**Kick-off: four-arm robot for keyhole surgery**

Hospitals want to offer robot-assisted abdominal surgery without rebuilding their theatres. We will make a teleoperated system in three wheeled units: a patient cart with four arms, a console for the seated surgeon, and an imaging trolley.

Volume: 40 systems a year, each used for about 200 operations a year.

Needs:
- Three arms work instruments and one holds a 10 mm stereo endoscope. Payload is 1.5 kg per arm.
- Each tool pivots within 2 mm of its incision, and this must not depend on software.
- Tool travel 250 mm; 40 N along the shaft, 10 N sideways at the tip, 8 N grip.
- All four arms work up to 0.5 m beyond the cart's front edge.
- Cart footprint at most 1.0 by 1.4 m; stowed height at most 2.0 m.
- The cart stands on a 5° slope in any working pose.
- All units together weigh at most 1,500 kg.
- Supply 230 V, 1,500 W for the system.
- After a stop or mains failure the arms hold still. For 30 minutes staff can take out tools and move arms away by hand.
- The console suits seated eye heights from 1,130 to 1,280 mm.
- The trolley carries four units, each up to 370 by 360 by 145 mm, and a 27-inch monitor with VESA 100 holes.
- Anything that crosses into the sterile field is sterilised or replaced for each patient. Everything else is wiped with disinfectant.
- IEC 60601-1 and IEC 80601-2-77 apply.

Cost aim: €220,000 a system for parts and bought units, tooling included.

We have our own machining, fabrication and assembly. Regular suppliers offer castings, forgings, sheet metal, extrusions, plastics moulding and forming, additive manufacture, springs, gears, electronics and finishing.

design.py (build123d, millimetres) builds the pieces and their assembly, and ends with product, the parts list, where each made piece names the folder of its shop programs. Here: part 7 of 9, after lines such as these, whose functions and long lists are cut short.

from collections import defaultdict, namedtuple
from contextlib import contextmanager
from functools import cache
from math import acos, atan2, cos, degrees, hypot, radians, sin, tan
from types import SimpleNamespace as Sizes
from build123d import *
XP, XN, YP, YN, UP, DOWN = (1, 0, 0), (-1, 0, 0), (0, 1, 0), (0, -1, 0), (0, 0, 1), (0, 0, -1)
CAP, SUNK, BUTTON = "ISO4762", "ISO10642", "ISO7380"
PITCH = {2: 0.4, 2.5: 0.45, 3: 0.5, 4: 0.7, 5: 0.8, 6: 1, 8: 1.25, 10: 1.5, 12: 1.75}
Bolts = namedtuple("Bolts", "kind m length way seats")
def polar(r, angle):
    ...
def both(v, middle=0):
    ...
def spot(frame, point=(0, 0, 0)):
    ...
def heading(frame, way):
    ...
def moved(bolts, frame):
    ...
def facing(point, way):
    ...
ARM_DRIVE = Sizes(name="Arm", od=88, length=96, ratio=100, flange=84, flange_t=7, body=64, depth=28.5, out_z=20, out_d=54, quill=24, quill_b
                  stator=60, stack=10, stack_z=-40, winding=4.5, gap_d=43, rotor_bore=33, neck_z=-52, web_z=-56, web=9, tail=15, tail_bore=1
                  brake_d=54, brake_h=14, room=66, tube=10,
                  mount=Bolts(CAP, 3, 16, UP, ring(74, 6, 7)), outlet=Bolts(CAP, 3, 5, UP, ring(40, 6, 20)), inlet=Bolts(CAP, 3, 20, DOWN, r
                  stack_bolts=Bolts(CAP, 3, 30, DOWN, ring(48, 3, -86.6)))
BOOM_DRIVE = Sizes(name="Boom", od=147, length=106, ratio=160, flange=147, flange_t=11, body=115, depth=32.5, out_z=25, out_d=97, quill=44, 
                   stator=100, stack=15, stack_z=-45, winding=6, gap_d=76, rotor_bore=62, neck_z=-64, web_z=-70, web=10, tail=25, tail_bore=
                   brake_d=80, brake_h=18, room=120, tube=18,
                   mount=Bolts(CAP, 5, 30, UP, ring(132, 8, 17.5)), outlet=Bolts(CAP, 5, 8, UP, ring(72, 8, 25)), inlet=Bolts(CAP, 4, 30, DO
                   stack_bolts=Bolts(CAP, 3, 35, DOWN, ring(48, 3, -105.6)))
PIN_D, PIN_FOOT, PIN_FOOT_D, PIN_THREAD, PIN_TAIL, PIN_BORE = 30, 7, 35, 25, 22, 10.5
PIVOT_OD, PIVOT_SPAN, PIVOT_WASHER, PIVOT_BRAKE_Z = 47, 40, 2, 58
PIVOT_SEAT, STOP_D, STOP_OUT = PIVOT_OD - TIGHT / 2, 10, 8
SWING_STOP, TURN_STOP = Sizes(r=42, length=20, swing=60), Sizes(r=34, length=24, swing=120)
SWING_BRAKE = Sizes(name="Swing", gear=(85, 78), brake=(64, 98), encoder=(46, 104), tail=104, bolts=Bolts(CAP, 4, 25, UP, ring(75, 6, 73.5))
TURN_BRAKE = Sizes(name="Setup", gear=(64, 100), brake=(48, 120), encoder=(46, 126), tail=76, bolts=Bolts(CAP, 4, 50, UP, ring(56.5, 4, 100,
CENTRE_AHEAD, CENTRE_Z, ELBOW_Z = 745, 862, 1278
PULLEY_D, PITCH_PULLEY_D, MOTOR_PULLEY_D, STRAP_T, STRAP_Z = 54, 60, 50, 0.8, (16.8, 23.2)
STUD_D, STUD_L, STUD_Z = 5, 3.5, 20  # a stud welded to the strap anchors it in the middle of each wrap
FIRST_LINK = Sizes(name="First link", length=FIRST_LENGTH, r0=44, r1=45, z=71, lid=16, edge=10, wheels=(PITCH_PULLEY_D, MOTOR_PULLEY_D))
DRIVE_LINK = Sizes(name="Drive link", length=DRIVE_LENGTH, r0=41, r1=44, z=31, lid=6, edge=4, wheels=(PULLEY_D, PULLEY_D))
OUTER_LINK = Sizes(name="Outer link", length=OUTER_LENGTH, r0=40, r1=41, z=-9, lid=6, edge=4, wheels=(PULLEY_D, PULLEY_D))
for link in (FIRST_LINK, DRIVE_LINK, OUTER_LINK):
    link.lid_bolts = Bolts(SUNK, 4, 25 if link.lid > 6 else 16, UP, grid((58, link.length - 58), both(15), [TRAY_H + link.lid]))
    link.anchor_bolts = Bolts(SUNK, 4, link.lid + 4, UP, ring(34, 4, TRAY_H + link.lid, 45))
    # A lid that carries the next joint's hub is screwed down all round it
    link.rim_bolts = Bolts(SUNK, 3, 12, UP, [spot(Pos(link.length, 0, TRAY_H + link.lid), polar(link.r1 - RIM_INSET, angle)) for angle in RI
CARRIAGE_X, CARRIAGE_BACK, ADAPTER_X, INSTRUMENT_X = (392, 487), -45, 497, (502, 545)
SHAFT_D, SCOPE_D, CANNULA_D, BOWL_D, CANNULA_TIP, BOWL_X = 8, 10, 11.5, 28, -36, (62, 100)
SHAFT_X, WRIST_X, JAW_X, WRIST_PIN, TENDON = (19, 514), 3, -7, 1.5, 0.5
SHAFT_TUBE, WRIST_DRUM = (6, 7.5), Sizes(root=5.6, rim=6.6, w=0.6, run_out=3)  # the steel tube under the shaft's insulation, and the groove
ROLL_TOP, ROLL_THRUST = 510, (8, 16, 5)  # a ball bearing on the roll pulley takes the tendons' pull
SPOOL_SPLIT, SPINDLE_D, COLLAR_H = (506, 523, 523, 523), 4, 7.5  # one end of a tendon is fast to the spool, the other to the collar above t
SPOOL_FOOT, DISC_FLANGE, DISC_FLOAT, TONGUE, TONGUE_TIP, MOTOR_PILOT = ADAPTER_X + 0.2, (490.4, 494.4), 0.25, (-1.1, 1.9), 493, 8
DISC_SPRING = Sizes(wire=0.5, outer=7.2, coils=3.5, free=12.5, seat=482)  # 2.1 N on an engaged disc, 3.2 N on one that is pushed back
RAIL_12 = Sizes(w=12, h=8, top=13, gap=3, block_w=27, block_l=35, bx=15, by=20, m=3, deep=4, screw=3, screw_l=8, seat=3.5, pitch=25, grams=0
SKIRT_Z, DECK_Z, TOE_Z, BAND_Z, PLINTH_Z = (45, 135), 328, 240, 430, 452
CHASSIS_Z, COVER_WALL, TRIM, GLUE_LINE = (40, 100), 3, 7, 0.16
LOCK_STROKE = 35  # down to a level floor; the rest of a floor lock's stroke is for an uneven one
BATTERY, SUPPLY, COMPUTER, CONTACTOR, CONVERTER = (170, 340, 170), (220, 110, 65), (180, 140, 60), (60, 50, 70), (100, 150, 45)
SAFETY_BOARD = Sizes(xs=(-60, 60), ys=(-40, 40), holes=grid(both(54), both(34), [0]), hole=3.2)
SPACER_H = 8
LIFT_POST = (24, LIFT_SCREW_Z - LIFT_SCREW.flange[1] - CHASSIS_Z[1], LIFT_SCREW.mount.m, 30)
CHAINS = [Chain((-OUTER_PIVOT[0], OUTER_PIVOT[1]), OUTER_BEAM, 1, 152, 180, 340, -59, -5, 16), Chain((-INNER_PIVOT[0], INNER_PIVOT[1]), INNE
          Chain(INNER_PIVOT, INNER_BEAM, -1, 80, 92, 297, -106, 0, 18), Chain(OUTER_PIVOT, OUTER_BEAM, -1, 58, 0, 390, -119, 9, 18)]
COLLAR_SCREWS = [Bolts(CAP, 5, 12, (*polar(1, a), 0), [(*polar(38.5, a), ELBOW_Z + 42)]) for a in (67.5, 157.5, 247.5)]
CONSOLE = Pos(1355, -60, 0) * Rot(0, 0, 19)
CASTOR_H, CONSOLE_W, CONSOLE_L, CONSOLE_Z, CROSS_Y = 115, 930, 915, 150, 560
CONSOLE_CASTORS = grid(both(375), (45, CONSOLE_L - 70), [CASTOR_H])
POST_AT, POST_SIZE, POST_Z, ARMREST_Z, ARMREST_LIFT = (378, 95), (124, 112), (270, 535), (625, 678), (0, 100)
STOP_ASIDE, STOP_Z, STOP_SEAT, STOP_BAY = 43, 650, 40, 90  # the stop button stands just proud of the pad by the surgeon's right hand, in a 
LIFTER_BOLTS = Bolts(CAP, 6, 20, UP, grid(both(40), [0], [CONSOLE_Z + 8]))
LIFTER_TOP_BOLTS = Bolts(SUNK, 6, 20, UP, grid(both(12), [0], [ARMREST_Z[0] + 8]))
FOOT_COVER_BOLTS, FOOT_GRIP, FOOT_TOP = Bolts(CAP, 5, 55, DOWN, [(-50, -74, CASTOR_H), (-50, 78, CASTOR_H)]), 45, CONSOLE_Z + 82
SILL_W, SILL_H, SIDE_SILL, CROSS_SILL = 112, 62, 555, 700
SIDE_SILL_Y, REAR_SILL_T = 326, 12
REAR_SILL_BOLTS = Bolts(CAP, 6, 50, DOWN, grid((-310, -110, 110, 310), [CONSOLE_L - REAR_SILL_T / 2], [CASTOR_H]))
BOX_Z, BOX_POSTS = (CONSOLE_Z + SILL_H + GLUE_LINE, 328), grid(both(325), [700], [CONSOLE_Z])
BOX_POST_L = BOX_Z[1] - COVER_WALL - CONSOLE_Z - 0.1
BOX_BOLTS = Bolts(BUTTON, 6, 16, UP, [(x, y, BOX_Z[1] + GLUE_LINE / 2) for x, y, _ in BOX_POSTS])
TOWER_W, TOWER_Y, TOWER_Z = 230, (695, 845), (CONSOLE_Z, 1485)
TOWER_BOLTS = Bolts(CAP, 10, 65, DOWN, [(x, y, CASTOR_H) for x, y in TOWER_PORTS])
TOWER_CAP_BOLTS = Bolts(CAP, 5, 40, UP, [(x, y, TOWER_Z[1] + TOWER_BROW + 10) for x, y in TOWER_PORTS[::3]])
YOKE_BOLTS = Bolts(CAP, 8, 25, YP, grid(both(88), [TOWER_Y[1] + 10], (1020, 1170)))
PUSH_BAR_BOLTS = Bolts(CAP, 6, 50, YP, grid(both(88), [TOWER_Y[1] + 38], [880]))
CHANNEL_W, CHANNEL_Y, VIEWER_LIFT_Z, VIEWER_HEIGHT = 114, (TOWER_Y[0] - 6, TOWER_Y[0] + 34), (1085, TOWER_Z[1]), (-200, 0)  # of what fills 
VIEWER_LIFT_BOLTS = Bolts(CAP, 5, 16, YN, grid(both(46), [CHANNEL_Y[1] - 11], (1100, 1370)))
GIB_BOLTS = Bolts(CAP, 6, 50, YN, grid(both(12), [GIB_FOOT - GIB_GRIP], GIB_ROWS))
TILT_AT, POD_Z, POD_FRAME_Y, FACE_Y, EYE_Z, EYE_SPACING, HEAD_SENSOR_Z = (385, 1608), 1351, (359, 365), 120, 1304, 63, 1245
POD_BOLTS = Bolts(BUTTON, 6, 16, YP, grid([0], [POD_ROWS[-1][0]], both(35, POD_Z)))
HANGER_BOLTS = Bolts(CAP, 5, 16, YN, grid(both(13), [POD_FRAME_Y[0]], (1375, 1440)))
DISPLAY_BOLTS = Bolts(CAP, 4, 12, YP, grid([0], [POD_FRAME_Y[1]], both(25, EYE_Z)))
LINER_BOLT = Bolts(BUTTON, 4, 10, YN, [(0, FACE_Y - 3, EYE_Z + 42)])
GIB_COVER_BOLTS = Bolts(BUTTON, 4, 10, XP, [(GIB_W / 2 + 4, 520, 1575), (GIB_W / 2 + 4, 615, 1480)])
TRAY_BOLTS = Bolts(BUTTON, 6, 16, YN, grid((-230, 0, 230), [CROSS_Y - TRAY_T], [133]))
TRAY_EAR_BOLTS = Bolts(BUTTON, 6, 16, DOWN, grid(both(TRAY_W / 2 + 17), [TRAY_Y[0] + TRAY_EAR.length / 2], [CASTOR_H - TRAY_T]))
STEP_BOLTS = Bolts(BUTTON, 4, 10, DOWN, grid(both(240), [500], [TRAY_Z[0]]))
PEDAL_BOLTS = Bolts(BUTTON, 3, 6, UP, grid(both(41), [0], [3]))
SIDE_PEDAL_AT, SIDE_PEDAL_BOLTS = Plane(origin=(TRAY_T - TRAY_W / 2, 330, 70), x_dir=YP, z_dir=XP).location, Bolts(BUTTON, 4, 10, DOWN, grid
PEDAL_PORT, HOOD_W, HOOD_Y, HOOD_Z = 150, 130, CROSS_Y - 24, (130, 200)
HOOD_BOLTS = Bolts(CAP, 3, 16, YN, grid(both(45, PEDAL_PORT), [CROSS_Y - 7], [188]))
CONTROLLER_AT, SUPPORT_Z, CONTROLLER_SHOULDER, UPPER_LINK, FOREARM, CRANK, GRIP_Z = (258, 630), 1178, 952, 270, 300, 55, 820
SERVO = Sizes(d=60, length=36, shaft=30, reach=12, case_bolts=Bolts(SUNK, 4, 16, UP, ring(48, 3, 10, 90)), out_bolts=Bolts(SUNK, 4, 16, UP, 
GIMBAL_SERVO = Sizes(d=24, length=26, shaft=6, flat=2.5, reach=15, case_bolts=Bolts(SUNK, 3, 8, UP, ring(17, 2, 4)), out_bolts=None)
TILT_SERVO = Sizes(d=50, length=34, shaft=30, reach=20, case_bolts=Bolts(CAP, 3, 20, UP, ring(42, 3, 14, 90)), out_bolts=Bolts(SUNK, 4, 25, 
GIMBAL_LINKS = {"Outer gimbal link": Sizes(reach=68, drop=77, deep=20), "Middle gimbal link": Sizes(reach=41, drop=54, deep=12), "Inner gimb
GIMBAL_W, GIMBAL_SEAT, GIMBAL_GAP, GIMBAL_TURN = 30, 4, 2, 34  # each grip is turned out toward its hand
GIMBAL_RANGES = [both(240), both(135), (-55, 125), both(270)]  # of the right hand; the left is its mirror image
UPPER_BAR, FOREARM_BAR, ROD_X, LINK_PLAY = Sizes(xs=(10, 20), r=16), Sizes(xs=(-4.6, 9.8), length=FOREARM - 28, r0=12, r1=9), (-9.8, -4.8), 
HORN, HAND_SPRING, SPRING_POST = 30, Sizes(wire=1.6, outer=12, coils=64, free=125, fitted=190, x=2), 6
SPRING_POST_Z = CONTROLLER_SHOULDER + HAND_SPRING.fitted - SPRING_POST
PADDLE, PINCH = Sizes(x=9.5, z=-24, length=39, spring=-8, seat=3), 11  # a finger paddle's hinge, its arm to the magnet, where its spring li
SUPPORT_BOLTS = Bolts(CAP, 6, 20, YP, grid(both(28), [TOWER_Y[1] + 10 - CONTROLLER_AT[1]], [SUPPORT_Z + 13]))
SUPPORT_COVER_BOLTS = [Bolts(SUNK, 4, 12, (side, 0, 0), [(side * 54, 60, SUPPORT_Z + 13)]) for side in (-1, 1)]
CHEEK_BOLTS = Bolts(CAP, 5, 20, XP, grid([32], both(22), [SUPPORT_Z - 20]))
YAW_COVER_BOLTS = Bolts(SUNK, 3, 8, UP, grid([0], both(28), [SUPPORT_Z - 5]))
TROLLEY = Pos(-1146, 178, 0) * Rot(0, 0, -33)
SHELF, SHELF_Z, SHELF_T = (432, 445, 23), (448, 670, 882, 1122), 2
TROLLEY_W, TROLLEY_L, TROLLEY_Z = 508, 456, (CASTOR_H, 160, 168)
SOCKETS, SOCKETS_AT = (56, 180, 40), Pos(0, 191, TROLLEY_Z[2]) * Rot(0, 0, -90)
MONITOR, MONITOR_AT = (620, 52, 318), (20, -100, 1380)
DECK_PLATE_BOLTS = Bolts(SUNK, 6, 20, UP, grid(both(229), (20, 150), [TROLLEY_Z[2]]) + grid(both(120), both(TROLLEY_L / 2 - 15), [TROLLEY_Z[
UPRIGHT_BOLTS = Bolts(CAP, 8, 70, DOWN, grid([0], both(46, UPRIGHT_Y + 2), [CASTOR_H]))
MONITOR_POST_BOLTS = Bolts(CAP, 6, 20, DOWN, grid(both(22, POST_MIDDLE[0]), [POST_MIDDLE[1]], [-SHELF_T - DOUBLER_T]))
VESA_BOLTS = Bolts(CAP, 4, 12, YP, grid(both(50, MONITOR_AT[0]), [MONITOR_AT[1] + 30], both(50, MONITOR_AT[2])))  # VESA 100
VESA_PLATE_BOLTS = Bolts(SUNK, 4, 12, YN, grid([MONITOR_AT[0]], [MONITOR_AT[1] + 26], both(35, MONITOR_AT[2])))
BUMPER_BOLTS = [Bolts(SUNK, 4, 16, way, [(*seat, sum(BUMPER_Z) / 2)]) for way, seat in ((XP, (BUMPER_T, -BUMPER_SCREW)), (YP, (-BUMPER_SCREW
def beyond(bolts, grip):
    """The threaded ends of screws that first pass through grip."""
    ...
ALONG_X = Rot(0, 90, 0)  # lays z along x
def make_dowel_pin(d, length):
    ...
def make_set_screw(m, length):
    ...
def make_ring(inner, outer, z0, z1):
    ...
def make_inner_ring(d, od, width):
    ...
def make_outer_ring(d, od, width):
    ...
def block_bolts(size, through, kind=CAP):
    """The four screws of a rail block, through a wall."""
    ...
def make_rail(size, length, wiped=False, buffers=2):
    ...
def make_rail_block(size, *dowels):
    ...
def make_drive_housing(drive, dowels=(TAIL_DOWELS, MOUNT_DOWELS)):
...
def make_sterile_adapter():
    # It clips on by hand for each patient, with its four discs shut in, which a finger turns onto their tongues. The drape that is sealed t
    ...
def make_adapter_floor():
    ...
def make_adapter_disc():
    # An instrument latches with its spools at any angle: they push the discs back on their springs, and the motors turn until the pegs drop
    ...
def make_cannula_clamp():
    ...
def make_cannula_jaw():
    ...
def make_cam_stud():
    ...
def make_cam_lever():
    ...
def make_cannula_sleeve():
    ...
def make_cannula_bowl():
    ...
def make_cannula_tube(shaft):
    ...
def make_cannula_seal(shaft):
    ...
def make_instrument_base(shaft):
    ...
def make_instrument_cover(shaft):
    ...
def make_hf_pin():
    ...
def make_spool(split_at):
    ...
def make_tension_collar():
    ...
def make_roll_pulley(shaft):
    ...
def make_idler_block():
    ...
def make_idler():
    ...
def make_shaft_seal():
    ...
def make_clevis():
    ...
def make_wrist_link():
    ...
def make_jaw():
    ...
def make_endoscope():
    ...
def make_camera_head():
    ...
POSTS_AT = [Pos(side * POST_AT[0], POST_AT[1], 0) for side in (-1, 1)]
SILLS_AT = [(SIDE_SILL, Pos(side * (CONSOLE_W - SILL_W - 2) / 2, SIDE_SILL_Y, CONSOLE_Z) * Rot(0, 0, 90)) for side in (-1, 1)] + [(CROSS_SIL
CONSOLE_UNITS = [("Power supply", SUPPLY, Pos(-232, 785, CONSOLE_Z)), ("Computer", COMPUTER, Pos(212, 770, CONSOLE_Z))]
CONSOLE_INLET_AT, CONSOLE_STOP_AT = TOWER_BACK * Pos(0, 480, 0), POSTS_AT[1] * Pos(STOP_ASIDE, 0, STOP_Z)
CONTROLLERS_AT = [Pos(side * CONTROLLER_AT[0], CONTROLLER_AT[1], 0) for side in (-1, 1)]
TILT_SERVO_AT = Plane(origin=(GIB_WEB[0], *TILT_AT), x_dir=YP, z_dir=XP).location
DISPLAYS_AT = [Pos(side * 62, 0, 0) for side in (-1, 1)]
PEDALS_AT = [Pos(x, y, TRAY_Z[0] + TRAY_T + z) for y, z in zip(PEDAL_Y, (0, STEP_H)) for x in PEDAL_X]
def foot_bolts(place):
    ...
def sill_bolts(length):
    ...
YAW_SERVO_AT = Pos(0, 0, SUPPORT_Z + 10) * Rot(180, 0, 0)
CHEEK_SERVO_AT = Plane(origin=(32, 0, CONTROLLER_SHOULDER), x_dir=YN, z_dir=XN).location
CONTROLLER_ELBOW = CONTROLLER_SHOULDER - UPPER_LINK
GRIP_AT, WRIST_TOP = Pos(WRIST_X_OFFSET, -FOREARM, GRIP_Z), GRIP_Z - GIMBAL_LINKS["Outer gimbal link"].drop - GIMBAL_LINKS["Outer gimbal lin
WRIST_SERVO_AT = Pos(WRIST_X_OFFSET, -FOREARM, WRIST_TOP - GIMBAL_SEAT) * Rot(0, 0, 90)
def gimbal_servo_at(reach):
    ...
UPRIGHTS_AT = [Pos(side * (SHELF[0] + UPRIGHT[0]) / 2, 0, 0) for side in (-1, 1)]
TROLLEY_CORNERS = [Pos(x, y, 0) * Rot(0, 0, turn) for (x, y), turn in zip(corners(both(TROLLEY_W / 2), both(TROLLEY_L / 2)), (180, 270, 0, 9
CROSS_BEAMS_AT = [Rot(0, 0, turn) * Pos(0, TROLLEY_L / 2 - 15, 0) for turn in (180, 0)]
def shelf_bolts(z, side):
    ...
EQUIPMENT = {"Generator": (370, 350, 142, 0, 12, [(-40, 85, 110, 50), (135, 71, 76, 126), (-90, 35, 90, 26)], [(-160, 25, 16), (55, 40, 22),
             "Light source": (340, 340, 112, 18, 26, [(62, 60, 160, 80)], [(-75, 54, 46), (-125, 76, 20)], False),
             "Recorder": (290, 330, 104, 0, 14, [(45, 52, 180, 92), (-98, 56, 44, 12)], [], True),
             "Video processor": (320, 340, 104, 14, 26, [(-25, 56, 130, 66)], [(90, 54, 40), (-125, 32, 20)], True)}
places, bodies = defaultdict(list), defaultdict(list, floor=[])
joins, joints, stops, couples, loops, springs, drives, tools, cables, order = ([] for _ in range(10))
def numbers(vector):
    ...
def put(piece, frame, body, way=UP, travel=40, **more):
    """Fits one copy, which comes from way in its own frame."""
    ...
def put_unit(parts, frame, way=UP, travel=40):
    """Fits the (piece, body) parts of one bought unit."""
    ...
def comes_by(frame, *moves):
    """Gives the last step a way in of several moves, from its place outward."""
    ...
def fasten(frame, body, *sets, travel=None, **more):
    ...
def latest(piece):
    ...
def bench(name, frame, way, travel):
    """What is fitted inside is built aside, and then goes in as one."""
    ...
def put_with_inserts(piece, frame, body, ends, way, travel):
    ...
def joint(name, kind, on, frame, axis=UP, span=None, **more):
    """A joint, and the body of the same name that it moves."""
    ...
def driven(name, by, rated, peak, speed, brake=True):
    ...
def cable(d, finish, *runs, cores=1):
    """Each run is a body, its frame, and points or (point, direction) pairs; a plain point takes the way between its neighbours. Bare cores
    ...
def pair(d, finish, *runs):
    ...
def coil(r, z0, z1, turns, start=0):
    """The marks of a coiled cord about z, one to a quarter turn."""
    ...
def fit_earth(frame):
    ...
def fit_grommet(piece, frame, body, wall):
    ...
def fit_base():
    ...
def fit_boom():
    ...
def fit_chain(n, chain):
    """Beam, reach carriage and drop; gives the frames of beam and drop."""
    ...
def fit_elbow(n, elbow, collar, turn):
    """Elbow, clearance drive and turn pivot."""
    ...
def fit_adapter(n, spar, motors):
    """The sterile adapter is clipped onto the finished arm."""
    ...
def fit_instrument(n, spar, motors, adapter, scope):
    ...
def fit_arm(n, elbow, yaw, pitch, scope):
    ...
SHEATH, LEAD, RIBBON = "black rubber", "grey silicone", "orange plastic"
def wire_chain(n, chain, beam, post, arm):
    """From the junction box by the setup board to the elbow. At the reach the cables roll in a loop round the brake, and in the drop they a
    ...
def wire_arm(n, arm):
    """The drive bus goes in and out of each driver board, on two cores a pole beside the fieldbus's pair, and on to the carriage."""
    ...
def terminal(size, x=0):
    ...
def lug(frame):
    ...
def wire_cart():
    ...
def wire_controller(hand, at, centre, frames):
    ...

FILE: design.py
def wire_console(at):
    (_, _, supply), (_, _, computer) = CONSOLE_UNITS
    via = lambda *points: ("floor", at, *points)
    leave = lambda x: ("floor", at * computer, (terminal(COMPUTER, x), UP))
    wall = lambda side, y, z, way: via(*[((side * (TOWER_W / 2 - 2) + 10 * k * way[0], 770 + y, 280 + z), way) for k in (-1, 1)])
    for k, finish in enumerate(("brown plastic", "blue plastic", "green plastic")):
        x = 3 * k - 3
        cable(2.6, finish, via(((x, TOWER_Y[1], 480), YN), ((x - 20, 800, 420), DOWN)), wall(-1, x, 0, XN),
              *([("floor", at * supply, (terminal(SUPPLY, 30 + 2 * x), DOWN))] if k < 2 else [via((-170, 720, 265)), lug(at * CONSOLE_EARTH_AT)]))
    cable(2.6, "green plastic", ("floor", at * supply, (terminal(SUPPLY, 36), UP)), via((-195, 730, 250)), lug(at * CONSOLE_EARTH_AT))
    cable(5, SHEATH, ("floor", at * supply, (terminal(SUPPLY, -30), UP)), via((-220, 740, 290), (-110, 650, 290), (110, 650, 290), (220, 740, 290)), ("floor", at * computer, (terminal(COMPUTER, 30), DOWN)))
    for x in both(4):  # the fibres of the link and of the video, from the inlet's sockets
        cable(3, "yellow plastic", via(((x, TOWER_Y[1], 486), YN), ((x + 25, 790, 420), DOWN)), wall(1, x, -4.5, XP), ("floor", at * computer, (terminal(COMPUTER, 40 + x / 2), DOWN)))
    (x, y, _), slack, lead = spot(SILLS_AT[1][1], (SIDE_SILL - 60, 0, 0)), coil(7, STOP_Z - 90, 303, 6), at * POSTS_AT[1] * Pos(STOP_ASIDE, 0, 0)
    pair(3, LEAD, ("armrest", lead, ((0, 0, STOP_Z - 42), DOWN), *slack[:12]), ("floor", lead, *slack[12:], ((0, 10, BOX_Z[0]), DOWN)),
         via(((POST_AT[0] + 4, 185, CONSOLE_Z + 25), YP), ((POST_AT[0] + 4, SIDE_SILL_Y + 10, CONSOLE_Z + 25), YP), ((x + 4, y - 50, CONSOLE_Z + 25), YP), ((x + 4, y, BOX_Z[0]), UP), (350, 770, 300), (200, 770, 300)), wall(1, 0, 5.5, XN), via(((12, 795, 420), UP), ((0, TOWER_Y[1], 474), YP)))
    tilt_y, tilt_z = TILT_AT
    cable(4, SHEATH, leave(0), wall(1, 0, -3, XN), via(((0, 750, 380), UP), ((-35, 765, 1090), UP), ((-35, CHANNEL_Y[1], 1130), YN)))
    cable(4, SHEATH, ("viewer height", at, ((-35, TOWER_Y[0] - 12, 1440), YN), (-35, 540, 1570), ((-35, tilt_y + TILT_SERVO.d / 2, tilt_z), YN)))
    for place in DISPLAYS_AT:
        x = place.position.X
        cable(3, LEAD, ("viewer height", at, ((-31 + x / 20, tilt_y, tilt_z - TILT_SERVO.d / 2), DOWN)),
              ("viewer tilt", at, ((-31 + x / 20, tilt_y, 1430), DOWN), ((x / 20 - 40, POD_FRAME_Y[0], 1395), YN), ((x, 310, EYE_Z + 50), DOWN)), cores=4)
    cable(2, LEAD, ("viewer tilt", at, ((0, 130, HEAD_SENSOR_Z), YP), (12, 150, HEAD_SENSOR_Z - 8), ((30, 160, EYE_Z - 50), UP)), cores=3)
    for side, place in zip((-1, 1), POSTS_AT):
        x, y, _ = spot(SILLS_AT[side > 0][1], (SIDE_SILL - 60, 0, 0))
        cable(4, SHEATH, leave(20 * side), via(*[(150, 655, 310), (-150, 655, 310)] * (side < 0), (side * 350, 770, 290), ((x, y, BOX_Z[0]), DOWN), ((x, y - 50, CONSOLE_Z + 25), YN),
                                               *[((side * (POST_AT[0] - 4), along, CONSOLE_Z + 25), YN) for along in (SIDE_SILL_Y + 10, 185)]),
              ("floor", at * place, ((side * 15, 30, CONSOLE_Z + 25), YN)))
    for k, place in enumerate([*PEDALS_AT, SIDE_PEDAL_AT]):
        (dx, dz), x, behind = polar(3.5, 360 * k / 7), place.position.X, CROSS_Y - 9
        port, lane = PEDAL_PORT + dx, x + (57 if x < PEDAL_PORT else -54)
        across = lambda to, y: [((port - 12, behind - 3 + dz, 119), XN), ((to + 20, behind - 3 + dz, 112), XN)] if to < 0 else [(to, y, 112)]
        if place is SIDE_PEDAL_AT:
            last = [via(*across(x + 12, behind), ((x + 8, 510, 90), (0, -3, -1)), ((x + 6, 470, 84), YN)), ("floor", at * place, ((60, 0, 6), XN))]
        else:
            last = [via(*[*across(lane, behind - 4), ((lane, 500, 86), YN), (lane, 444, 84)] if k < 3 else across(x, behind)), ("floor", at * place, ((0, 46, 16), YN))]
        pair(2.5, SHEATH, leave(-42 + 3 * k), via((175 + dx, 740, 262 + dz), ((port, 690 + dz, 200), DOWN), ((port, 672, CONSOLE_Z + 25 - dz), YN), ((port, CROSS_Y, CONSOLE_Z + 25 - dz), YN),
                                                  ((port, behind - 3 + dz, CONSOLE_Z + 8), DOWN), ((port, behind - 3 + dz, HOOD_Z[0]), DOWN)), *last)


def wire_trolley(at):
    """Three-core mains cords and the picture's cables hang behind the shelves."""
    picture = lambda x: ("floor", at, ((x, EQUIPMENT["Video processor"][1] - 195, SHELF_Z[2] + 50), YP))
    cable(6, SHEATH, picture(20), ("floor", at, ((20, 250, SHELF_Z[2] + 140), UP), ((20, 235, SHELF_Z[3] + 40), (0, -1, 1)), ((90, MONITOR_AT[1] + MONITOR[1] / 2, MONITOR_AT[2] - 120), YN)))
    cable(6, SHEATH, picture(35), ("floor", at, ((35, 250, SHELF_Z[2] - 50), DOWN), ((35, EQUIPMENT["Recorder"][1] - 195, SHELF_Z[1] + 50), YN)))
    cable(4, SHEATH, picture(55), ("floor", at, ((55, 255, SHELF_Z[2] - 50), DOWN), ((55, 255, SHELF_Z[0] - 60), DOWN), ((55, EQUIPMENT["Generator"][1] - 195, TROLLEY_Z[2] + 110), YN)))  # keys the generator
    cable(5, "dark grey rubber", picture(90), ("floor", at, ((90, 262, SHELF_Z[2] - 70), DOWN), ((90, 280, 200), DOWN), ((150, 460, 2.5), (1, 1, 0))), ("floor", Location(), ((-300, 680, 2.5), XP), ((200, 690, 2.5), XP)),
          ("floor", CONSOLE, ((-200, 1040, 2.5), XP), ((-12, 985, 300), UP)), ("floor", CONSOLE * CONSOLE_INLET_AT, (terminal(INLET, 12), DOWN)))
    cable(2.6, "green plastic", ("floor", at, ((70, 191, TROLLEY_Z[2] + SOCKETS[2]), UP), (110, 190, TROLLEY_Z[2] + 75)), lug(at * TROLLEY_EARTH_AT))
    inlets = [(size[1] - 195, z + 100 * (z < 200) + 30) for size, z in zip(EQUIPMENT.values(), (TROLLEY_Z[2], *SHELF_Z))] + [(MONITOR_AT[1] + MONITOR[1] / 2, MONITOR_AT[2] - 120)]
    for k, (y, z) in enumerate(inlets):
        x, top = -80 + 14 * k, TROLLEY_Z[2] + SOCKETS[2]
        fall = [((x, 245, height), DOWN) for height in (min(z - 70, SHELF_Z[-1]), top + 150)] if k else []
        cable(6, SHEATH, ("floor", at, ((x, y, z), YP), *fall, ((x, 205, top), DOWN)))


def fit_servo(piece, servo, at, fixed, name, span, rated, speed):
    motor = put_unit([(piece, fixed), (f"{piece} output", name)], at, DOWN, 65 if servo is GIMBAL_SERVO else 25)
    fasten(at, fixed, servo.case_bolts)
    joint(name, "hinge", fixed, at, UP, span)
    driven(name, motor, rated, 2 * rated, speed, servo is TILT_SERVO)
    return motor[1]


def fit_controller(hand, at):
    yaw, shoulder, crank, elbow, link = (f"{hand} {name}" for name in ("hand yaw", "hand shoulder", "hand crank", "hand elbow", "hand rod"))
    with bench(f"{hand} controller", at, YN, 30):
        put("Controller support", at, "floor")
        fit_servo("Controller motor", SERVO, at * YAW_SERVO_AT, "floor", yaw, both(40), 3, 300)
        with bench(f"{hand} controller arm", at, DOWN, 30):
            put("Yaw block", at, yaw)
            for frame, name, piece in ((at, shoulder, "Upper link"), (at * Rot(0, 0, 180), crank, "Crank")):
                with bench(name, frame, XP, 40):
                    put("Cheek", frame, yaw)
                    fit_servo("Controller motor", SERVO, frame * CHEEK_SERVO_AT, yaw, name, both(40), 3, 300)
                    put(piece, at, name, XN if name == shoulder else XP)
                    fasten(frame * CHEEK_SERVO_AT, name, SERVO.out_bolts)
                    if name == shoulder:
                        joins.append([put("Upper link cover", at, name, DOWN, 240), latest(piece), "glue"])
                    else:
                        for post, z, into in (("Short", CONTROLLER_SHOULDER, "Crank"), ("Long", SPRING_POST_Z, "Cheek")):
                            joins.append([put(f"{post} spring post", at * facing((HAND_SPRING.x, -HORN, z), XP), crank if into == "Crank" else yaw), latest(into), "press"])
                        put("Parallel rod", at, link, XP)
                        put("Short shoulder screw", at * facing((ROD_X[0] - LINK_PLAY / 2, -CRANK, CONTROLLER_SHOULDER), XP), crank)
                fasten(frame, yaw, CHEEK_BOLTS)
            hook = at * Pos(HAND_SPRING.x, -HORN, CONTROLLER_SHOULDER - SPRING_POST / 2) * Rot(0, 0, 90)
            springs.append({"copy": put("Controller spring", hook, yaw, YN), "from": [yaw, numbers(spot(hook, (0, 0, HAND_SPRING.fitted)))], "to": [crank, numbers(spot(hook))]})
            put("Yaw cover", at, yaw, UP, 220)
            fasten(at, yaw, YAW_COVER_BOLTS)
        fasten(at * YAW_SERVO_AT, yaw, SERVO.out_bolts)
        comes_by(at, (0, 0, -170), (0, -100, 0))
        with bench(f"{hand} forearm", at, DOWN, 60):
            bar = put("Forearm", at, elbow)
            joins.append([put("Forearm cover", at, elbow), bar, "glue"])
            shaft = fit_servo("Gimbal motor", GIMBAL_SERVO, at * WRIST_SERVO_AT, elbow, f"{hand} gimbal 1", GIMBAL_RANGES[0], 0.2, 600)
        put("Long shoulder screw", at * facing((UPPER_BAR.xs[0], 0, CONTROLLER_ELBOW), XN), shoulder)
        put("Short shoulder screw", at * facing((FOREARM_BAR.xs[0], -CRANK, CONTROLLER_ELBOW), XN), elbow)
        outward = 1 if hand == "right" else -1
        centre = at * GRIP_AT * Rot(0, 0, outward * GIMBAL_TURN)
        frames = [Plane(origin=(0, 0, 0), x_dir=x, z_dir=z).location for x, z in (((outward, 0, 0), UP), (DOWN, (-outward, 0, 0)), (YP, UP), (XP, YN))]
        faces = [WRIST_TOP - GRIP_Z, *[-size.reach for size in GIMBAL_LINKS.values()]]
        for k, (piece, frame, face) in enumerate(zip([*GIMBAL_LINKS, "Grip"], frames, faces), 1):
            body, seated = f"{hand} gimbal {k}", shaft
            places["Gimbal motor output"][-1] = centre * frame * Pos(0, 0, face - GIMBAL_SEAT)
            if piece == "Grip":
                last = put(piece, centre * frame, body, UP, 12)
            else:
                with bench(body, centre * frame, UP, 12):
                    last, span = put(piece, centre * frame, body), sorted(outward * end for end in GIMBAL_RANGES[k])
                    shaft = fit_servo("Gimbal motor", GIMBAL_SERVO, centre * frame * gimbal_servo_at(GIMBAL_LINKS[piece].reach), body, f"{hand} gimbal {k + 1}", span, 0.2, 600)
            joins.append([last, seated, "glue"])
        grip = centre * frames[-1]
        joins.append([put("Grip sensor", grip * Pos(-3, 0, PADDLE.z + PADDLE.length) * ALONG_X, body, UP, 10), last, "glue"])
        for side, finger in ((grip * Rot(0, 0, 180), f"{hand} thumb paddle"), (grip, f"{hand} finger paddle")):
            hinge, seat = side * Pos(PADDLE.x, 0, PADDLE.z), side * Pos(PADDLE.seat, 0, PADDLE.spring) * ALONG_X
            springs.append({"copy": put("Coupling spring", seat, body, UP, 5), "from": [body, numbers(spot(seat))], "to": [finger, numbers(spot(seat, (0, 0, DISC_FLANGE[0] - DISC_SPRING.seat)))]})
            with bench(finger, side, XP, 10):
                paddle = put("Paddle", side, finger)
                joins.append([put("Grip magnet", hinge * Rot(0, PINCH, 0) * facing((9 - PADDLE.x, 0, PADDLE.length), XN), finger, UP, 6), paddle, "glue"])
            joins.append([put("Dowel pin 3x16", hinge * facing((0, -8, 0), YP), body, UP, 17), last, "glue"])
            joint(finger, "hinge", body, hinge, YN, (0, PINCH), holds_by="hand")
            stops.extend({"joint": finger, "at": end, "between": [paddle, last]} for end in (0, PINCH))
    fasten(at, "floor", SUPPORT_BOLTS)
    put("Support cover", at, "floor", UP, 80)
    fasten(at, "floor", *SUPPORT_COVER_BOLTS)
    joint(elbow, "hinge", shoulder, at * Pos(0, 0, CONTROLLER_ELBOW), XP)
    joint(link, "hinge", crank, at * Pos(sum(ROD_X) / 2, -CRANK, CONTROLLER_SHOULDER), XP)
    loops.append({"between": [link, elbow], "at": numbers(spot(at, (sum(ROD_X) / 2, -CRANK, CONTROLLER_ELBOW))), "axis": numbers(heading(at, XP))})
    wire_controller(hand, at, centre, frames)


def fit_viewer(at):
    tilt, height = "viewer tilt", joint("viewer height", "slide", "floor", at * Pos(0, CHANNEL_Y[0] + 14, 1435), UP, VIEWER_HEIGHT)
    driven(height, put_unit([("Viewer lift", "floor"), ("Viewer lift table", height)], at, YN, 60), 400, 600, 20)
    fasten(at, "floor", VIEWER_LIFT_BOLTS)
    with bench("viewer", at, YN, 40):
        put("Viewer gib", at, height)
        fit_servo("Tilt motor", TILT_SERVO, at * TILT_SERVO_AT, height, tilt, both(8), 15, 10)
        with bench("pod", at, XP, 8):
            hanger = put("Pod hanger", at, tilt)
            put("Pod shell", at, tilt)
            comes_by(at, (0, 16, 0), (0, 0, -260))
            fasten(at, tilt, POD_BOLTS)
            joins.append([put("Pod neck", at, tilt, UP, 200), hanger, "glue"])
        comes_by(at, (25, 0, 0), (0, 0, -80), (0, -260, 0))
        fasten(at * TILT_SERVO_AT, tilt, TILT_SERVO.out_bolts)
        with bench("displays", at, YN, 410):
            put("Pod frame", at, tilt)
            for place in DISPLAYS_AT:
                put("Display", at * place, tilt, YN)
                fasten(at * place, tilt, DISPLAY_BOLTS)
        fasten(at, tilt, HANGER_BOLTS)
        liner = put("Face liner", at, tilt, YN, 160)
        fasten(at, tilt, *[moved(LINER_BOLT, place) for place in DISPLAYS_AT])
        for x in both(EYE_SPACING / 2):
            joins.append([put("Eyepiece", at * facing((x, FACE_Y, EYE_Z), YN), tilt), liner, "glue"])
        joins.append([put("Head sensor", at * facing((0, 130, HEAD_SENSOR_Z), YN), tilt), liner, "glue"])
    fasten(at, height, GIB_BOLTS, travel=110)
    put("Gib cover", at, height, UP, 280)
    fasten(at, height, GIB_COVER_BOLTS)

def fit_console():
    at = CONSOLE
    put("Console frame", at, "floor")
    for castor in CONSOLE_CASTORS:
        put_unit([("Console castor fork", "floor"), ("Console castor wheels", "floor")], at * Pos(*castor), DOWN, 15)
    tower = put("Tower", at, "floor")
    fasten(at, "floor", TOWER_BOLTS)
    for side in (-1, 1):
        fit_grommet("Tower grommet", at * facing((side * TOWER_W / 2, 770, 280), (side, 0, 0)), "floor", tower)
    fit_earth(at * CONSOLE_EARTH_AT)
    joins.append([put("Tower filler", at, "floor", YN, 60), tower, "glue"])
    for length, place in SILLS_AT:
        put("Side sill" if length == SIDE_SILL else "Cross sill", at * place, "floor")
        fasten(at * place, "floor", sill_bolts(length))
    put("Rear sill", at, "floor")
    fasten(at, "floor", REAR_SILL_BOLTS)
    for piece, size, place in CONSOLE_UNITS:
        put(piece, at * place, "floor", UP, 90)
        fasten(at * place, "floor", unit_bolts(size))
    for post in BOX_POSTS:
        put("Box post", at * Pos(*post), "floor")
    put("Console box", at, "floor", UP, 1300)
    fasten(at, "floor", BOX_BOLTS)
    for x in both(77):
        joins.append([put("Tower strip", at * Pos(x, 0, 0), "floor", YN), tower, "glue"])
    put("Mains inlet", at * CONSOLE_INLET_AT, "floor")
    put("Tower brow", at, "floor")
    for piece, way, bolts in (("Tower cap", UP, TOWER_CAP_BOLTS), ("Yoke", YP, YOKE_BOLTS), ("Push bar", YP, PUSH_BAR_BOLTS)):
        put(piece, at, "floor", way)
        fasten(at, "floor", bolts)
    fasten(at * CONSOLE_INLET_AT, "floor", unit_bolts(INLET))
    with bench("pedals", at, YN, 600):
        put("Pedal tray", at, "floor")
        put("Pedal step", at, "floor", UP, 130)
        fasten(at, "floor", STEP_BOLTS)
        for piece, place in zip(("Black", "Blue", "Blue", "Black", "Yellow", "Yellow"), PEDALS_AT):
            put(f"{piece} pedal", at * place, "floor", UP, 130)
            fasten(at * place, "floor", PEDAL_BOLTS)
        put("Side pedal", at * SIDE_PEDAL_AT, "floor")
        fasten(at * SIDE_PEDAL_AT, "floor", SIDE_PEDAL_BOLTS)
    fasten(at, "floor", TRAY_BOLTS, TRAY_EAR_BOLTS)
    put("Pedal hood", at, "floor", YN)
    fasten(at, "floor", HOOD_BOLTS, travel=40)
    for hand, place in zip(("left", "right"), CONTROLLERS_AT):
        fit_controller(hand, at * place)
    fit_viewer(at)
    rest = joint("armrest", "slide", "floor", at * POSTS_AT[0] * Pos(0, 0, POST_Z[1]), UP, ARMREST_LIFT)
    for hand, place in zip(("Left", "Right"), POSTS_AT):
        lifter = put_unit([("Armrest lifter", "floor"), ("Armrest lifter tube", rest)], at * place)
        fasten(at * place, "floor", LIFTER_BOLTS)
        foot = put_with_inserts(f"{hand} foot cover", at * place, "floor", beyond(foot_bolts(place), FOOT_GRIP), UP, 480)
        post, band = (put(piece, at * place, "floor", UP, 480) for piece in ("Armrest post", "Post band"))
        fasten(at * place, "floor", foot_bolts(place))
        if place is POSTS_AT[0]:
            put("Post head", at * place, rest, UP, 210)
        else:
            with bench("stop post head", at, UP, 210):
                head = put("Stop post head", at * place, rest)
                joins.append([put("Stop button", at * CONSOLE_STOP_AT, rest, UP, 50), head, "clamp"])
        joins.extend([[post, foot, "glue"], [band, post, "glue"]])
    driven(rest, lifter, 800, 1200, 20)
    plate = put("Armrest plate", at, rest, UP, 80)
    fasten(at, rest, *[moved(LIFTER_TOP_BOLTS, place) for place in POSTS_AT])
    joins.append([put("Armrest pad", at, rest, UP, 50), plate, "glue"])
    wire_console(at)


def fit_trolley():
    at = TROLLEY
    for place in UPRIGHTS_AT:
        put("Side beam", at * place, "floor")
    for place in CROSS_BEAMS_AT:
        put("Cross beam", at * place, "floor", UP, 60)
    decks = [put("Trolley deck", at, "floor")]
    fit_earth(at * TROLLEY_EARTH_AT)
    put("Socket strip", at * SOCKETS_AT, "floor")
    fasten(at, "floor", DECK_PLATE_BOLTS, moved(unit_bolts(SOCKETS), SOCKETS_AT))
    for piece, place in zip(("Left upright", "Right upright"), UPRIGHTS_AT):
        put(piece, at * place, "floor")
        fasten(at * place, "floor", UPRIGHT_BOLTS)
        for y in both(TROLLEY_L / 2 - 28):
            put_unit([("Trolley castor fork", "floor"), ("Trolley castor wheels", "floor")], at * place * Pos(0, y, CASTOR_H) * Rot(0, 0, 10 if y < 0 else 160), DOWN, 15)
    for corner in TROLLEY_CORNERS:
        put("Bumper", at * corner, "floor", (0.7, 0.7, 0))
        fasten(at * corner, "floor", *BUMPER_BOLTS)
    for z in SHELF_Z:
        with bench(f"shelf at {z}", at, YN, 500):
            decks.append(put("Shelf", at * Pos(0, 0, z), "floor"))
            if z == SHELF_Z[-1]:
                joins.append([put("Shelf doubler", at * Pos(0, 0, z), "floor", DOWN), decks[-1], "glue"])
                put("Monitor post", at, "floor")
                fasten(at * Pos(0, 0, z), "floor", MONITOR_POST_BOLTS)
        for side in (-1, 1):
            fasten(at * Pos(0, 0, z), "floor", shelf_bolts(z, side))
            comes_by(at, (-15 * side, 0, 0), (0, 0, -30), (0, -420, 0))
    put("VESA plate", at, "floor", YN)
    fasten(at, "floor", VESA_PLATE_BOLTS)
    put_unit([("Monitor", "floor"), ("Monitor screen", "floor")], at, YN)
    fasten(at, "floor", VESA_BOLTS)
    for name, deck, z in zip(EQUIPMENT, decks, (TROLLEY_Z[2], *SHELF_Z)):
        joins.append([put_unit([(name, "floor"), (f"{name} front", "floor")], at * Pos(0, 0, z))[0], deck, "rests"])
        comes_by(at, (0, 0, 10), (0, -450, 0))
    wire_trolley(at)


def build():
    fit_base()
    fit_boom()
    frames = [fit_chain(n, chain) for n, chain in enumerate(CHAINS, 1)]
    for n, (chain, (beam, post)) in enumerate(zip(CHAINS, frames), 1):
        collar, turn = post * Pos(0, 0, ELBOW_Z), chain.heading + 180 - chain.swing
        with bench(f"arm {n}", collar, DOWN, 100):
            fit_elbow(n, collar * Rot(0, 0, turn), collar, turn)
            arm = fit_arm(n, collar * Rot(0, 0, turn), chain.yaw, chain.pitch, scope=n == 2)
        if n == 2:
            comes_by(Location(), (0, 0, -100), (300, -300, 0), (0, -900, 0))
        fasten(post, f"drop {n}", *COLLAR_SCREWS[::2], COLLAR_SCREWS[1], travel=30)
        way = Vector(COLLAR_SCREWS[1].way)  # the middle screw faces the shoulder, and comes in from the side
        comes_by(post, way * 20, way.cross(Vector(UP)) * 90)
        fit_instrument(n, arm.spar, arm.motors, fit_adapter(n, arm.spar, arm.motors), arm.scope)
        wire_chain(n, chain, beam, post, arm)
        wire_arm(n, arm)
    wire_cart()
    fit_console()
    fit_trolley()


def operation():
    """The floor locks go down, the boom goes over the table and the arms are docked; the instruments go in, follow the surgeon's hands, grasp at his pinch, and come out."""
    lock = {drive["joint"]: LOCK_STROKE for drive in drives if drive["joint"].endswith("stabiliser")}
    deploy, insert, work, grasp = {"lift": 120, "boom reach": 220, "boom swing": 8, "hub": -15, "viewer height": -60, "viewer tilt": 4, "armrest": 20}, {}, {}, {}
    for n, side, far in ((1, -1, 1), (2, -1, 0.4), (3, 1, 0.4), (4, 1, 1)):  # the outer arms fan out further than the inner ones
        deploy |= {f"swing {n}": -10, f"reach {n}": 30, f"drop {n}": -50, f"turn {n}": 10}
        insert |= {f"insertion {n}": 70 if n == 2 else 170, f"clearance {n}": 8 * side * far}
        work |= {f"pitch {n}": 25 * far, f"yaw {n}": 12 * side * far, f"roll {n}": -90 * side}
        if n != 2:
            work |= {f"wrist {n}": -40 * side, f"jaw {n}a": 25, f"jaw {n}b": 25}
            grasp |= {f"jaw {n}a": 0, f"jaw {n}b": 0}
    for hand, side in (("left", -1), ("right", 1)):
        work |= {f"{hand} hand yaw": -12 * side, f"{hand} hand shoulder": 8, f"{hand} hand crank": -6}
        work |= {f"{hand} gimbal {k}": -angle * side for k, angle in enumerate((25, 20, 30, 90), 1)}
        grasp |= {f"{hand} {finger} paddle": PINCH for finger in ("thumb", "finger")}
    back = lambda move: dict.fromkeys(move, 0)
    return [{"move": move, "seconds": seconds} for move, seconds in ((lock, 0.4), (deploy, 1.4), (insert, 1.1), (work, 1.4), (grasp, 0.5), (back(work | grasp), 1.1), (back(insert), 0.9))]


# ================================================================ Materials and bought units
AL, PROFILE, STEEL, STAINLESS, SURGICAL = "aluminium 6061-T6", "aluminium 6063-T6", "mild steel S235", "stainless steel 303", "stainless steel 316"
WHITE, GREY, DARK, BLACK = "#e4e6ea paint", "#62666c paint", "#2c2d30 paint", "#131416 paint"
ARM_REDUCER = "sealed hollow strain wave reducer size 17 with crossed roller bearing, 100 to 1, 24 N m"
BOOM_REDUCER = "sealed hollow strain wave reducer size 32 with crossed roller bearing, 160 to 1, 137 N m"
ARM_MOTOR = "frameless brushless motor 60 x 10, 16 poles, 36 V, 0.5 N m, 0.24 N m per A"  # the driver's 2.5 A and a reducer of 70% set the peak torques
BOOM_MOTOR = "frameless brushless motor 100 x 15, 28 poles, 36 V, 2.4 N m, 0.6 N m per A"
PIVOT_BEARING = "paired taper roller bearing 32906 with spacers, 30 x 47 x 40, static 24 kN each"
TURN_HOLD = "hollow geared holding brake 60 N m: strain wave gear size 17, 50 to 1, spring-applied friction brake 1.2 N m, 24 V 14 W, SSI absolute encoder"
SWING_HOLD = "hollow geared holding brake 80 N m: flat strain wave gear size 25, 50 to 1, spring-applied friction brake 1.6 N m, 24 V 14 W, SSI absolute encoder"
SETUP_GUIDE = "linear guide 15 with end buffers"
REACH_BRAKE = "permanent magnet linear brake 200 N on a steel strip, freed by 24 V 6 W, tapped back"
DROP_BRAKE = "permanent magnet linear brake 200 N on a steel strip, freed by 24 V 6 W, with ears"
BALANCER = "laminated constant force spring 238 N, twelve strips 40 x 0.3 on a drum of 43, stroke 300, with stirrup and riveted end block"
FLOOR_LOCK = "self-locking floor lock actuator 24 V, 2500 N, holds 8 kN, stroke 50, with load switch, keyed ram and rigid shoe 84 x 44"
CAM_LEVER = "eccentric cam lever with M5 stud, stroke 1 mm, 1500 N"
ROLL_BEARING = "stainless thrust ball bearing F8-16M, 8 x 16 x 5, static 3 kN"
SPINDLE_MOTOR = "servo motor 22 mm, 36 V 24 W, 0.04 N m, with brake, multi-turn absolute encoder, thrust bearing and clamp hub"
TOOL_MOTOR = "planetary gear motor 16 mm, 36 V 8 W, 30 to 1, 0.3 N m, with rotor and absolute output encoders"
HUB_MOTOR = "geared hub motor 200 mm, 36 V 300 W, 40 N m, with brake and driver"
LIFT_MOTOR = "servo motor 110 mm, 36 V 600 W, 4 N m, with brake, absolute encoder, driver and safety input"
REACH_MOTOR = "servo motor 60 mm, 36 V 200 W, 0.64 N m, with brake, absolute encoder and driver"
HAND_MOTOR = "back-drivable servo actuator 60 mm, 36 V, 3 N m, with encoder and CAN driver"
GIMBAL_MOTOR = "flat planetary gear motor 24 x 26, 36 V, 0.2 N m, with hollow D shaft, encoder, CAN driver and 5 V sensor input"
VIEWER_LIFT = "ball screw linear actuator 114 x 40, stroke 200, 24 V, 400 N, with guide, brake and cable feed-through"
TILT_MOTOR = "servo actuator 50 mm, 24 V, 15 N m, with brake and driver"


def made(material, finish):
    return {"material": material, "finish": finish}


def bought(name, grams, finish="bright steel", tapped=(), material="steel"):
    threads = [{"male": False, "d": b.m, "pitch": PITCH[b.m], "from": numbers(p), "to": numbers(Vector(p) - Vector(b.way) * (b.length + 0.8))} for b in tapped for p in b.seats]
    return {"bought": name, "material": material, "finish": finish, "grams": grams, **({"threads": threads} if threads else {})}


def locknut(d, pitch, height, grams):
    return {**bought(f"self-locking slotted locknut M{d} x {pitch}", grams), "threads": [{"male": False, "d": d, "pitch": pitch, "from": [0, 0, 0], "to": [0, 0, height]}]}


def male(d, pitch, z0, z1):
    return {"threads": [{"male": True, "d": d, "pitch": pitch, "from": [0, 0, z0], "to": [0, 0, z1]}]}


def studded(entry):
    return {**entry, **male(10, 1.5, -3.5, -15)}


def castor(name, grams, finish):
    return {**bought(name, grams, finish), **male(12, 1.75, 0, 12)}


def standoff(m, length, grams):
    entry = bought(f"male-female hexagon standoff M{m} x {length:g}", grams, tapped=[Bolts(SUNK, m, 10, UP, [(0, 0, length)])])
    return {**entry, "threads": entry["threads"] + male(m, PITCH[m], 0, -8)["threads"]}


def shoulder_screw(length):
    return {**bought(f"shoulder screw 6 x {length:g}, M5", round(3.5 + 0.22 * length, 1)), **male(5, 0.8, 0, -8)}


def ball_screw(unit, grams):
    width, (_, height, pitch) = unit.bearing[2], unit.locknut
    return {**bought(f"rolled ball screw {unit.d} x {unit.lead}, thread {unit.length} long", grams), **male(unit.journal, pitch, -width, -width - height - 2)}


def rail(size, length, name):
    return bought(name, round(size.grams * length))


def rail_block(size, grams, name):
    return bought(name, grams, tapped=[block_bolts(size, 0)])


def with_folders(pieces):
    return {name: entry if "bought" in entry else {"folder": name.lower().replace(" ", "_"), **entry} for name, entry in pieces.items()}


def copies(piece, part):
    return [place * part for place in places[piece]]


if __name__ == "__main__":
    build()
    assembly = Compound(children=[
        *copies("Arm drive housing", make_drive_housing(ARM_DRIVE)),  # Arm drive housing
        *copies("Pitch housing", make_pitch_housing()),  # Pitch housing
        *copies("Boom drive housing", make_drive_housing(BOOM_DRIVE)),  # Boom drive housing
        *copies("Arm reducer housing", make_reducer_housing(ARM_DRIVE)),  # Arm reducer housing
        *copies("Arm reducer output", make_reducer_output(ARM_DRIVE)),  # Arm reducer output
        *copies("Arm wave generator", make_wave_generator(ARM_DRIVE)),  # Arm wave generator
        *copies("Boom reducer housing", make_reducer_housing(BOOM_DRIVE)),  # Boom reducer housing
        *copies("Boom reducer output", make_reducer_output(BOOM_DRIVE)),  # Boom reducer output
        *copies("Boom wave generator", make_wave_generator(BOOM_DRIVE)),  # Boom wave generator
        *copies("Arm motor stator", make_stator(ARM_DRIVE)),  # Arm motor stator
        *copies("Arm motor rotor", make_rotor(ARM_DRIVE)),  # Arm motor rotor
        *copies("Boom motor stator", make_stator(BOOM_DRIVE)),  # Boom motor stator
        *copies("Boom motor rotor", make_rotor(BOOM_DRIVE)),  # Boom motor rotor
        *copies("Arm rotor shaft", make_rotor_shaft(ARM_DRIVE)),  # Arm rotor shaft
        *copies("Boom rotor shaft", make_rotor_shaft(BOOM_DRIVE)),  # Boom rotor shaft
        *copies("Arm tail bearing outer ring", make_outer_ring(*ARM_DRIVE.bearing)),  # Arm tail bearing outer ring
        *copies("Arm tail bearing inner ring", make_inner_ring(*ARM_DRIVE.bearing)),  # Arm tail bearing inner ring
        *copies("Boom tail bearing outer ring", make_outer_ring(*BOOM_DRIVE.bearing)),  # Boom tail bearing outer ring
        *copies("Boom tail bearing inner ring", make_inner_ring(*BOOM_DRIVE.bearing)),  # Boom tail bearing inner ring
        *copies("Arm brake", make_brake(ARM_DRIVE)),  # Arm brake
        *copies("Arm brake hub", make_brake_hub(ARM_DRIVE)),  # Arm brake hub
        *copies("Boom brake", make_brake(BOOM_DRIVE)),  # Boom brake
        *copies("Boom brake hub", make_brake_hub(BOOM_DRIVE)),  # Boom brake hub
        *copies("Arm rotor encoder", make_rotor_encoder(ARM_DRIVE)),  # Arm rotor encoder
        *copies("Boom rotor encoder", make_rotor_encoder(BOOM_DRIVE)),  # Boom rotor encoder
        *copies("Arm output encoder", make_output_encoder(ARM_DRIVE)),  # Arm output encoder
        *copies("Boom output encoder", make_output_encoder(BOOM_DRIVE)),  # Boom output encoder
        *copies("Arm cable tube", make_cable_tube(ARM_DRIVE)),  # Arm cable tube
        *copies("Boom cable tube", make_cable_tube(BOOM_DRIVE)),  # Boom cable tube
        *copies("Driver board", make_driver_board()),  # Driver board
        *copies("Swing pin", make_pivot_pin(True)),  # Swing pin
        *copies("Turn pin", make_pivot_pin(False)),  # Turn pin
        *copies("Pivot bearing outer ring", make_outer_ring(PIN_D, PIVOT_OD, PIVOT_SPAN)),  # Pivot bearing outer ring
        *copies("Pivot bearing inner ring", make_inner_ring(PIN_D, PIVOT_OD, PIVOT_SPAN)),  # Pivot bearing inner ring
        *copies("Pivot washer", make_ring(PIN_THREAD + 0.1, 35, 0, PIVOT_WASHER)),  # Pivot washer
        *copies("Pivot locknut", make_locknut(PIN_THREAD, 38, 7)),  # Pivot locknut
        *copies("Setup brake", make_setup_brake(TURN_BRAKE)),  # Setup brake
        *copies("Setup brake hub", make_setup_brake_hub(TURN_BRAKE)),  # Setup brake hub
        *copies("Swing brake", make_setup_brake(SWING_BRAKE)),  # Swing brake
        *copies("Swing brake hub", make_setup_brake_hub(SWING_BRAKE)),  # Swing brake hub
        *copies("Swing stop pin", make_dowel(STOP_D + 0.03, SWING_STOP.length)),  # Swing stop pin
        *copies("Turn stop pin", make_dowel(STOP_D + 0.03, TURN_STOP.length)),  # Turn stop pin
        *copies("Strap stud", make_dowel(STUD_D + 0.025, STUD_L)),  # Strap stud
        *copies("Dowel pin 3x8", make_dowel_pin(3, 8)),  # Dowel pin 3x8
        *copies("Dowel pin 3x16", make_dowel_pin(3, 16)),  # Dowel pin 3x16
        *copies("Dowel pin 4x12", make_dowel_pin(4, 12)),  # Dowel pin 4x12
        *copies("Dowel pin 5x16", make_dowel_pin(5, 16)),  # Dowel pin 5x16
        *copies("Elbow", make_elbow()),  # Elbow
        *copies("Elbow cover", make_elbow_cover()),  # Elbow cover
        *copies("Shoulder strut", make_shoulder_strut()),  # Shoulder strut
        *copies("Front shoulder shell", make_shoulder_shell(False)),  # Front shoulder shell
        *copies("Rear shoulder shell", make_shoulder_shell(True)),  # Rear shoulder shell
        *copies("Yaw bracket", make_yaw_bracket()),  # Yaw bracket
        *copies("Nose cover", make_nose_cover()),  # Nose cover
        *copies("Barrel cap", make_barrel_cap()),  # Barrel cap
        *copies("First link tray", make_link_tray(FIRST_LINK)),  # First link tray
        *copies("Drive link tray", make_link_tray(DRIVE_LINK)),  # Drive link tray
        *copies("Outer link tray", make_link_tray(OUTER_LINK)),  # Outer link tray
        *copies("First link lid", make_link_lid(FIRST_LINK)),  # First link lid
        *copies("Drive link lid", make_link_lid(DRIVE_LINK)),  # Drive link lid
        *copies("Outer link lid", make_link_lid(OUTER_LINK)),  # Outer link lid
        *copies("First link strap", make_strap(FIRST_LINK)),  # First link strap
        *copies("Drive link strap", make_strap(DRIVE_LINK)),  # Drive link strap
        *copies("Outer link strap", make_strap(OUTER_LINK)),  # Outer link strap
        *copies("Link bearing outer ring", make_outer_ring(40, 65, 10)),  # Link bearing outer ring
        *copies("Link bearing inner ring", make_inner_ring(40, 65, 10)),  # Link bearing inner ring
        *copies("Presser ring", make_presser_ring()),  # Presser ring
        *copies("Hub pulley", make_hub_pulley(PULLEY_D)),  # Hub pulley
        *copies("Pitch pulley", make_hub_pulley(PITCH_PULLEY_D)),  # Pitch pulley
        *copies("Motor pulley", make_motor_pulley()),  # Motor pulley
        *copies("Anchor pulley", make_anchor_pulley()),  # Anchor pulley
        *copies("Anchor plate", make_anchor_plate()),  # Anchor plate
        *copies("Spar", make_spar()),  # Spar
        *copies("Spar lug", make_spar_lug()),  # Spar lug
        *copies("Spar cover", make_spar_cover()),  # Spar cover
        *copies("Status light", make_status_light()),  # Status light
        *copies("Spar rail", make_rail(RAIL_12, SPAR_RAIL_LENGTH)),  # Spar rail
        *copies("Spar rail block", make_rail_block(RAIL_12)),  # Spar rail block
        *copies("Screw block", make_screw_block()),  # Screw block
        *copies("Screw bearing outer ring", make_outer_ring(6, 13, 5)),  # Screw bearing outer ring
        *copies("Screw bearing inner ring", make_inner_ring(6, 13, 5)),  # Screw bearing inner ring
        *copies("Insertion motor", make_spindle_motor()),  # Insertion motor
        *copies("Insertion motor shaft", make_spindle_motor_shaft()),  # Insertion motor shaft
        *copies("Insertion screw", make_insertion_screw()),  # Insertion screw
        *copies("Insertion nut", make_insertion_nut()),  # Insertion nut
        *copies("Slider", make_slider()),  # Slider
        *copies("Carriage frame", make_carriage_frame()),  # Carriage frame
        *copies("Carriage cover", make_carriage_cover()),  # Carriage cover
        *copies("Clutch key", make_clutch_key()),  # Clutch key
        *copies("Carriage board", make_plain_board(CARRIAGE_BOARD)),  # Carriage board
        *copies("Tool motor", make_tool_motor()),  # Tool motor
        *copies("Tool motor shaft", make_tool_motor_shaft()),  # Tool motor shaft
        *copies("Coupling spring", make_disc_spring()),  # Coupling spring
        *copies("Sterile adapter", make_sterile_adapter()),  # Sterile adapter
        *copies("Adapter floor", make_adapter_floor()),  # Adapter floor
        *copies("Adapter disc", make_adapter_disc()),  # Adapter disc
        *copies("Cannula clamp", make_cannula_clamp()),  # Cannula clamp
        *copies("Cannula jaw", make_cannula_jaw()),  # Cannula jaw
        *copies("Cam lever stud", make_cam_stud()),  # Cam lever stud
        *copies("Cam lever", make_cam_lever()),  # Cam lever
        *copies("Cannula bowl", make_cannula_bowl()),  # Cannula bowl
        *copies("Cannula sleeve", make_cannula_sleeve()),  # Cannula sleeve
        *copies("Instrument cannula", make_cannula_tube(SHAFT_D)),  # Instrument cannula
        *copies("Endoscope cannula", make_cannula_tube(SCOPE_D)),  # Endoscope cannula
        *copies("Instrument cannula seal", make_cannula_seal(SHAFT_D)),  # Instrument cannula seal
        *copies("Endoscope cannula seal", make_cannula_seal(SCOPE_D)),  # Endoscope cannula seal
        *copies("Spar grommet", make_grommet(*SPAR_GROMMET)),  # Spar grommet
        *copies("Instrument base", make_instrument_base(SHAFT_D)),  # Instrument base
        *copies("Endoscope base", make_instrument_base(SCOPE_D)),  # Endoscope base
        *copies("Instrument cover", make_instrument_cover(SHAFT_D)),  # Instrument cover
        *copies("Endoscope cover", make_instrument_cover(SCOPE_D)),  # Endoscope cover
        *copies("Instrument roll pulley", make_roll_pulley(SHAFT_TUBE[1])),  # Instrument roll pulley
        *copies("Endoscope roll pulley", make_roll_pulley(SCOPE_D)),  # Endoscope roll pulley
        *copies("Spool", make_spool(SPOOL_SPLIT[1])),  # Spool
        *copies("Roll spool", make_spool(SPOOL_SPLIT[0])),  # Roll spool
        *copies("Tension collar", make_tension_collar()),  # Tension collar
        *copies("Set screw M3x3", make_set_screw(3, 3)),  # Set screw M3x3
        *copies("Instrument shaft", make_ring(*SHAFT_TUBE, *SHAFT_X)),  # Instrument shaft
        *copies("Shaft insulation", make_ring(SHAFT_TUBE[1] - 0.02, SHAFT_D, SHAFT_X[0], INSTRUMENT_X[0])),  # Shaft insulation
        *copies("HF pin", make_hf_pin()),  # HF pin
        *copies("Idler block", make_idler_block()),  # Idler block
        *copies("Roll bearing shaft washer", make_ring(ROLL_THRUST[0], ROLL_THRUST[1] - 0.2, 0, ROLL_THRUST[2] - 1.65)),  # Roll bearing shaft washer
        *copies("Roll bearing housing washer", make_ring(ROLL_THRUST[0] + 0.2, ROLL_THRUST[1], ROLL_THRUST[2] - 1.6, ROLL_THRUST[2])),  # Roll bearing housing washer
        *copies("Idler", make_idler()),  # Idler
        *copies("Shaft seal", make_shaft_seal()),  # Shaft seal
        *copies("Clevis", make_clevis()),  # Clevis
        *copies("Wrist link", make_wrist_link()),  # Wrist link
        *copies("Jaw", make_jaw()),  # Jaw
        *copies("Wrist pin", make_dowel(WRIST_PIN + 0.015, 7.5)),  # Wrist pin
        *copies("Jaw pin", make_dowel(WRIST_PIN + 0.015, 5.5)),  # Jaw pin
        *copies("Endoscope", make_endoscope()),  # Endoscope
        *copies("Camera head", make_camera_head()),  # Camera head
        *copies("Chassis", make_chassis()),  # Chassis
        *copies("Castor plate", make_castor_plate()),  # Castor plate
        *copies("Cart castor fork", make_castor_fork(75, CHASSIS_Z[1])),  # Cart castor fork
        *copies("Cart castor wheels", make_castor_wheels(75, CHASSIS_Z[1])),  # Cart castor wheels
        *copies("Stabiliser", make_stabiliser()),  # Stabiliser
        *copies("Stabiliser foot", make_stabiliser_foot()),  # Stabiliser foot
        *copies("Wheel bracket", make_wheel_bracket()),  # Wheel bracket
        *copies("Hub motor", make_hub_motor()),  # Hub motor

        *copies("Drive wheel", make_drive_wheel()),  # Drive wheel
        *copies("Battery", make_unit(BATTERY)),  # Battery
        *copies("Power supply", make_unit(SUPPLY)),  # Power supply
        *copies("Computer", make_unit(COMPUTER)),  # Computer
        *copies("Contactor", make_unit(CONTACTOR)),  # Contactor
        *copies("Converter", make_unit(CONVERTER)),  # Converter
        *copies("Mains inlet", make_unit(INLET)),  # Mains inlet
        *copies("Safety board", make_plain_board(SAFETY_BOARD)),  # Safety board
        *copies("Insert M3", make_ring(3, 4, -6, 0)),  # Insert M3
        *copies("Insert M5", make_ring(5, 6, -10, 0)),  # Insert M5
        *copies("Board spacer", make_ring(3.2, 6, 0, SPACER_H)),  # Board spacer
        *copies("Cover post", make_post(20, DECK_Z - COVER_WALL - CHASSIS_Z[1] - 0.1, 6)),  # Cover post
        *copies("Box post", make_post(20, BOX_POST_L, 6)),  # Box post
        *copies("Skirt standoff", make_standoff()),  # Skirt standoff
        *copies("Lift post", make_post(*LIFT_POST)),  # Lift post
        *copies("Base skirt", make_base_cover(skirt_solid)),  # Base skirt
        *copies("Base shell", make_base_cover(base_solid)),  # Base shell
        *copies("Plinth band", make_base_cover(band_solid)),  # Plinth band
        *copies("Plinth top", make_base_cover(plinth_solid)),  # Plinth top
        *copies("Column foot", make_column_foot()),  # Column foot
        *copies("Column", make_column()),  # Column
        *copies("Column collar", make_column_collar()),  # Column collar
        *copies("Mast wiper", make_mast_wiper()),  # Mast wiper
        *copies("Collar guard", make_collar_guard()),  # Collar guard
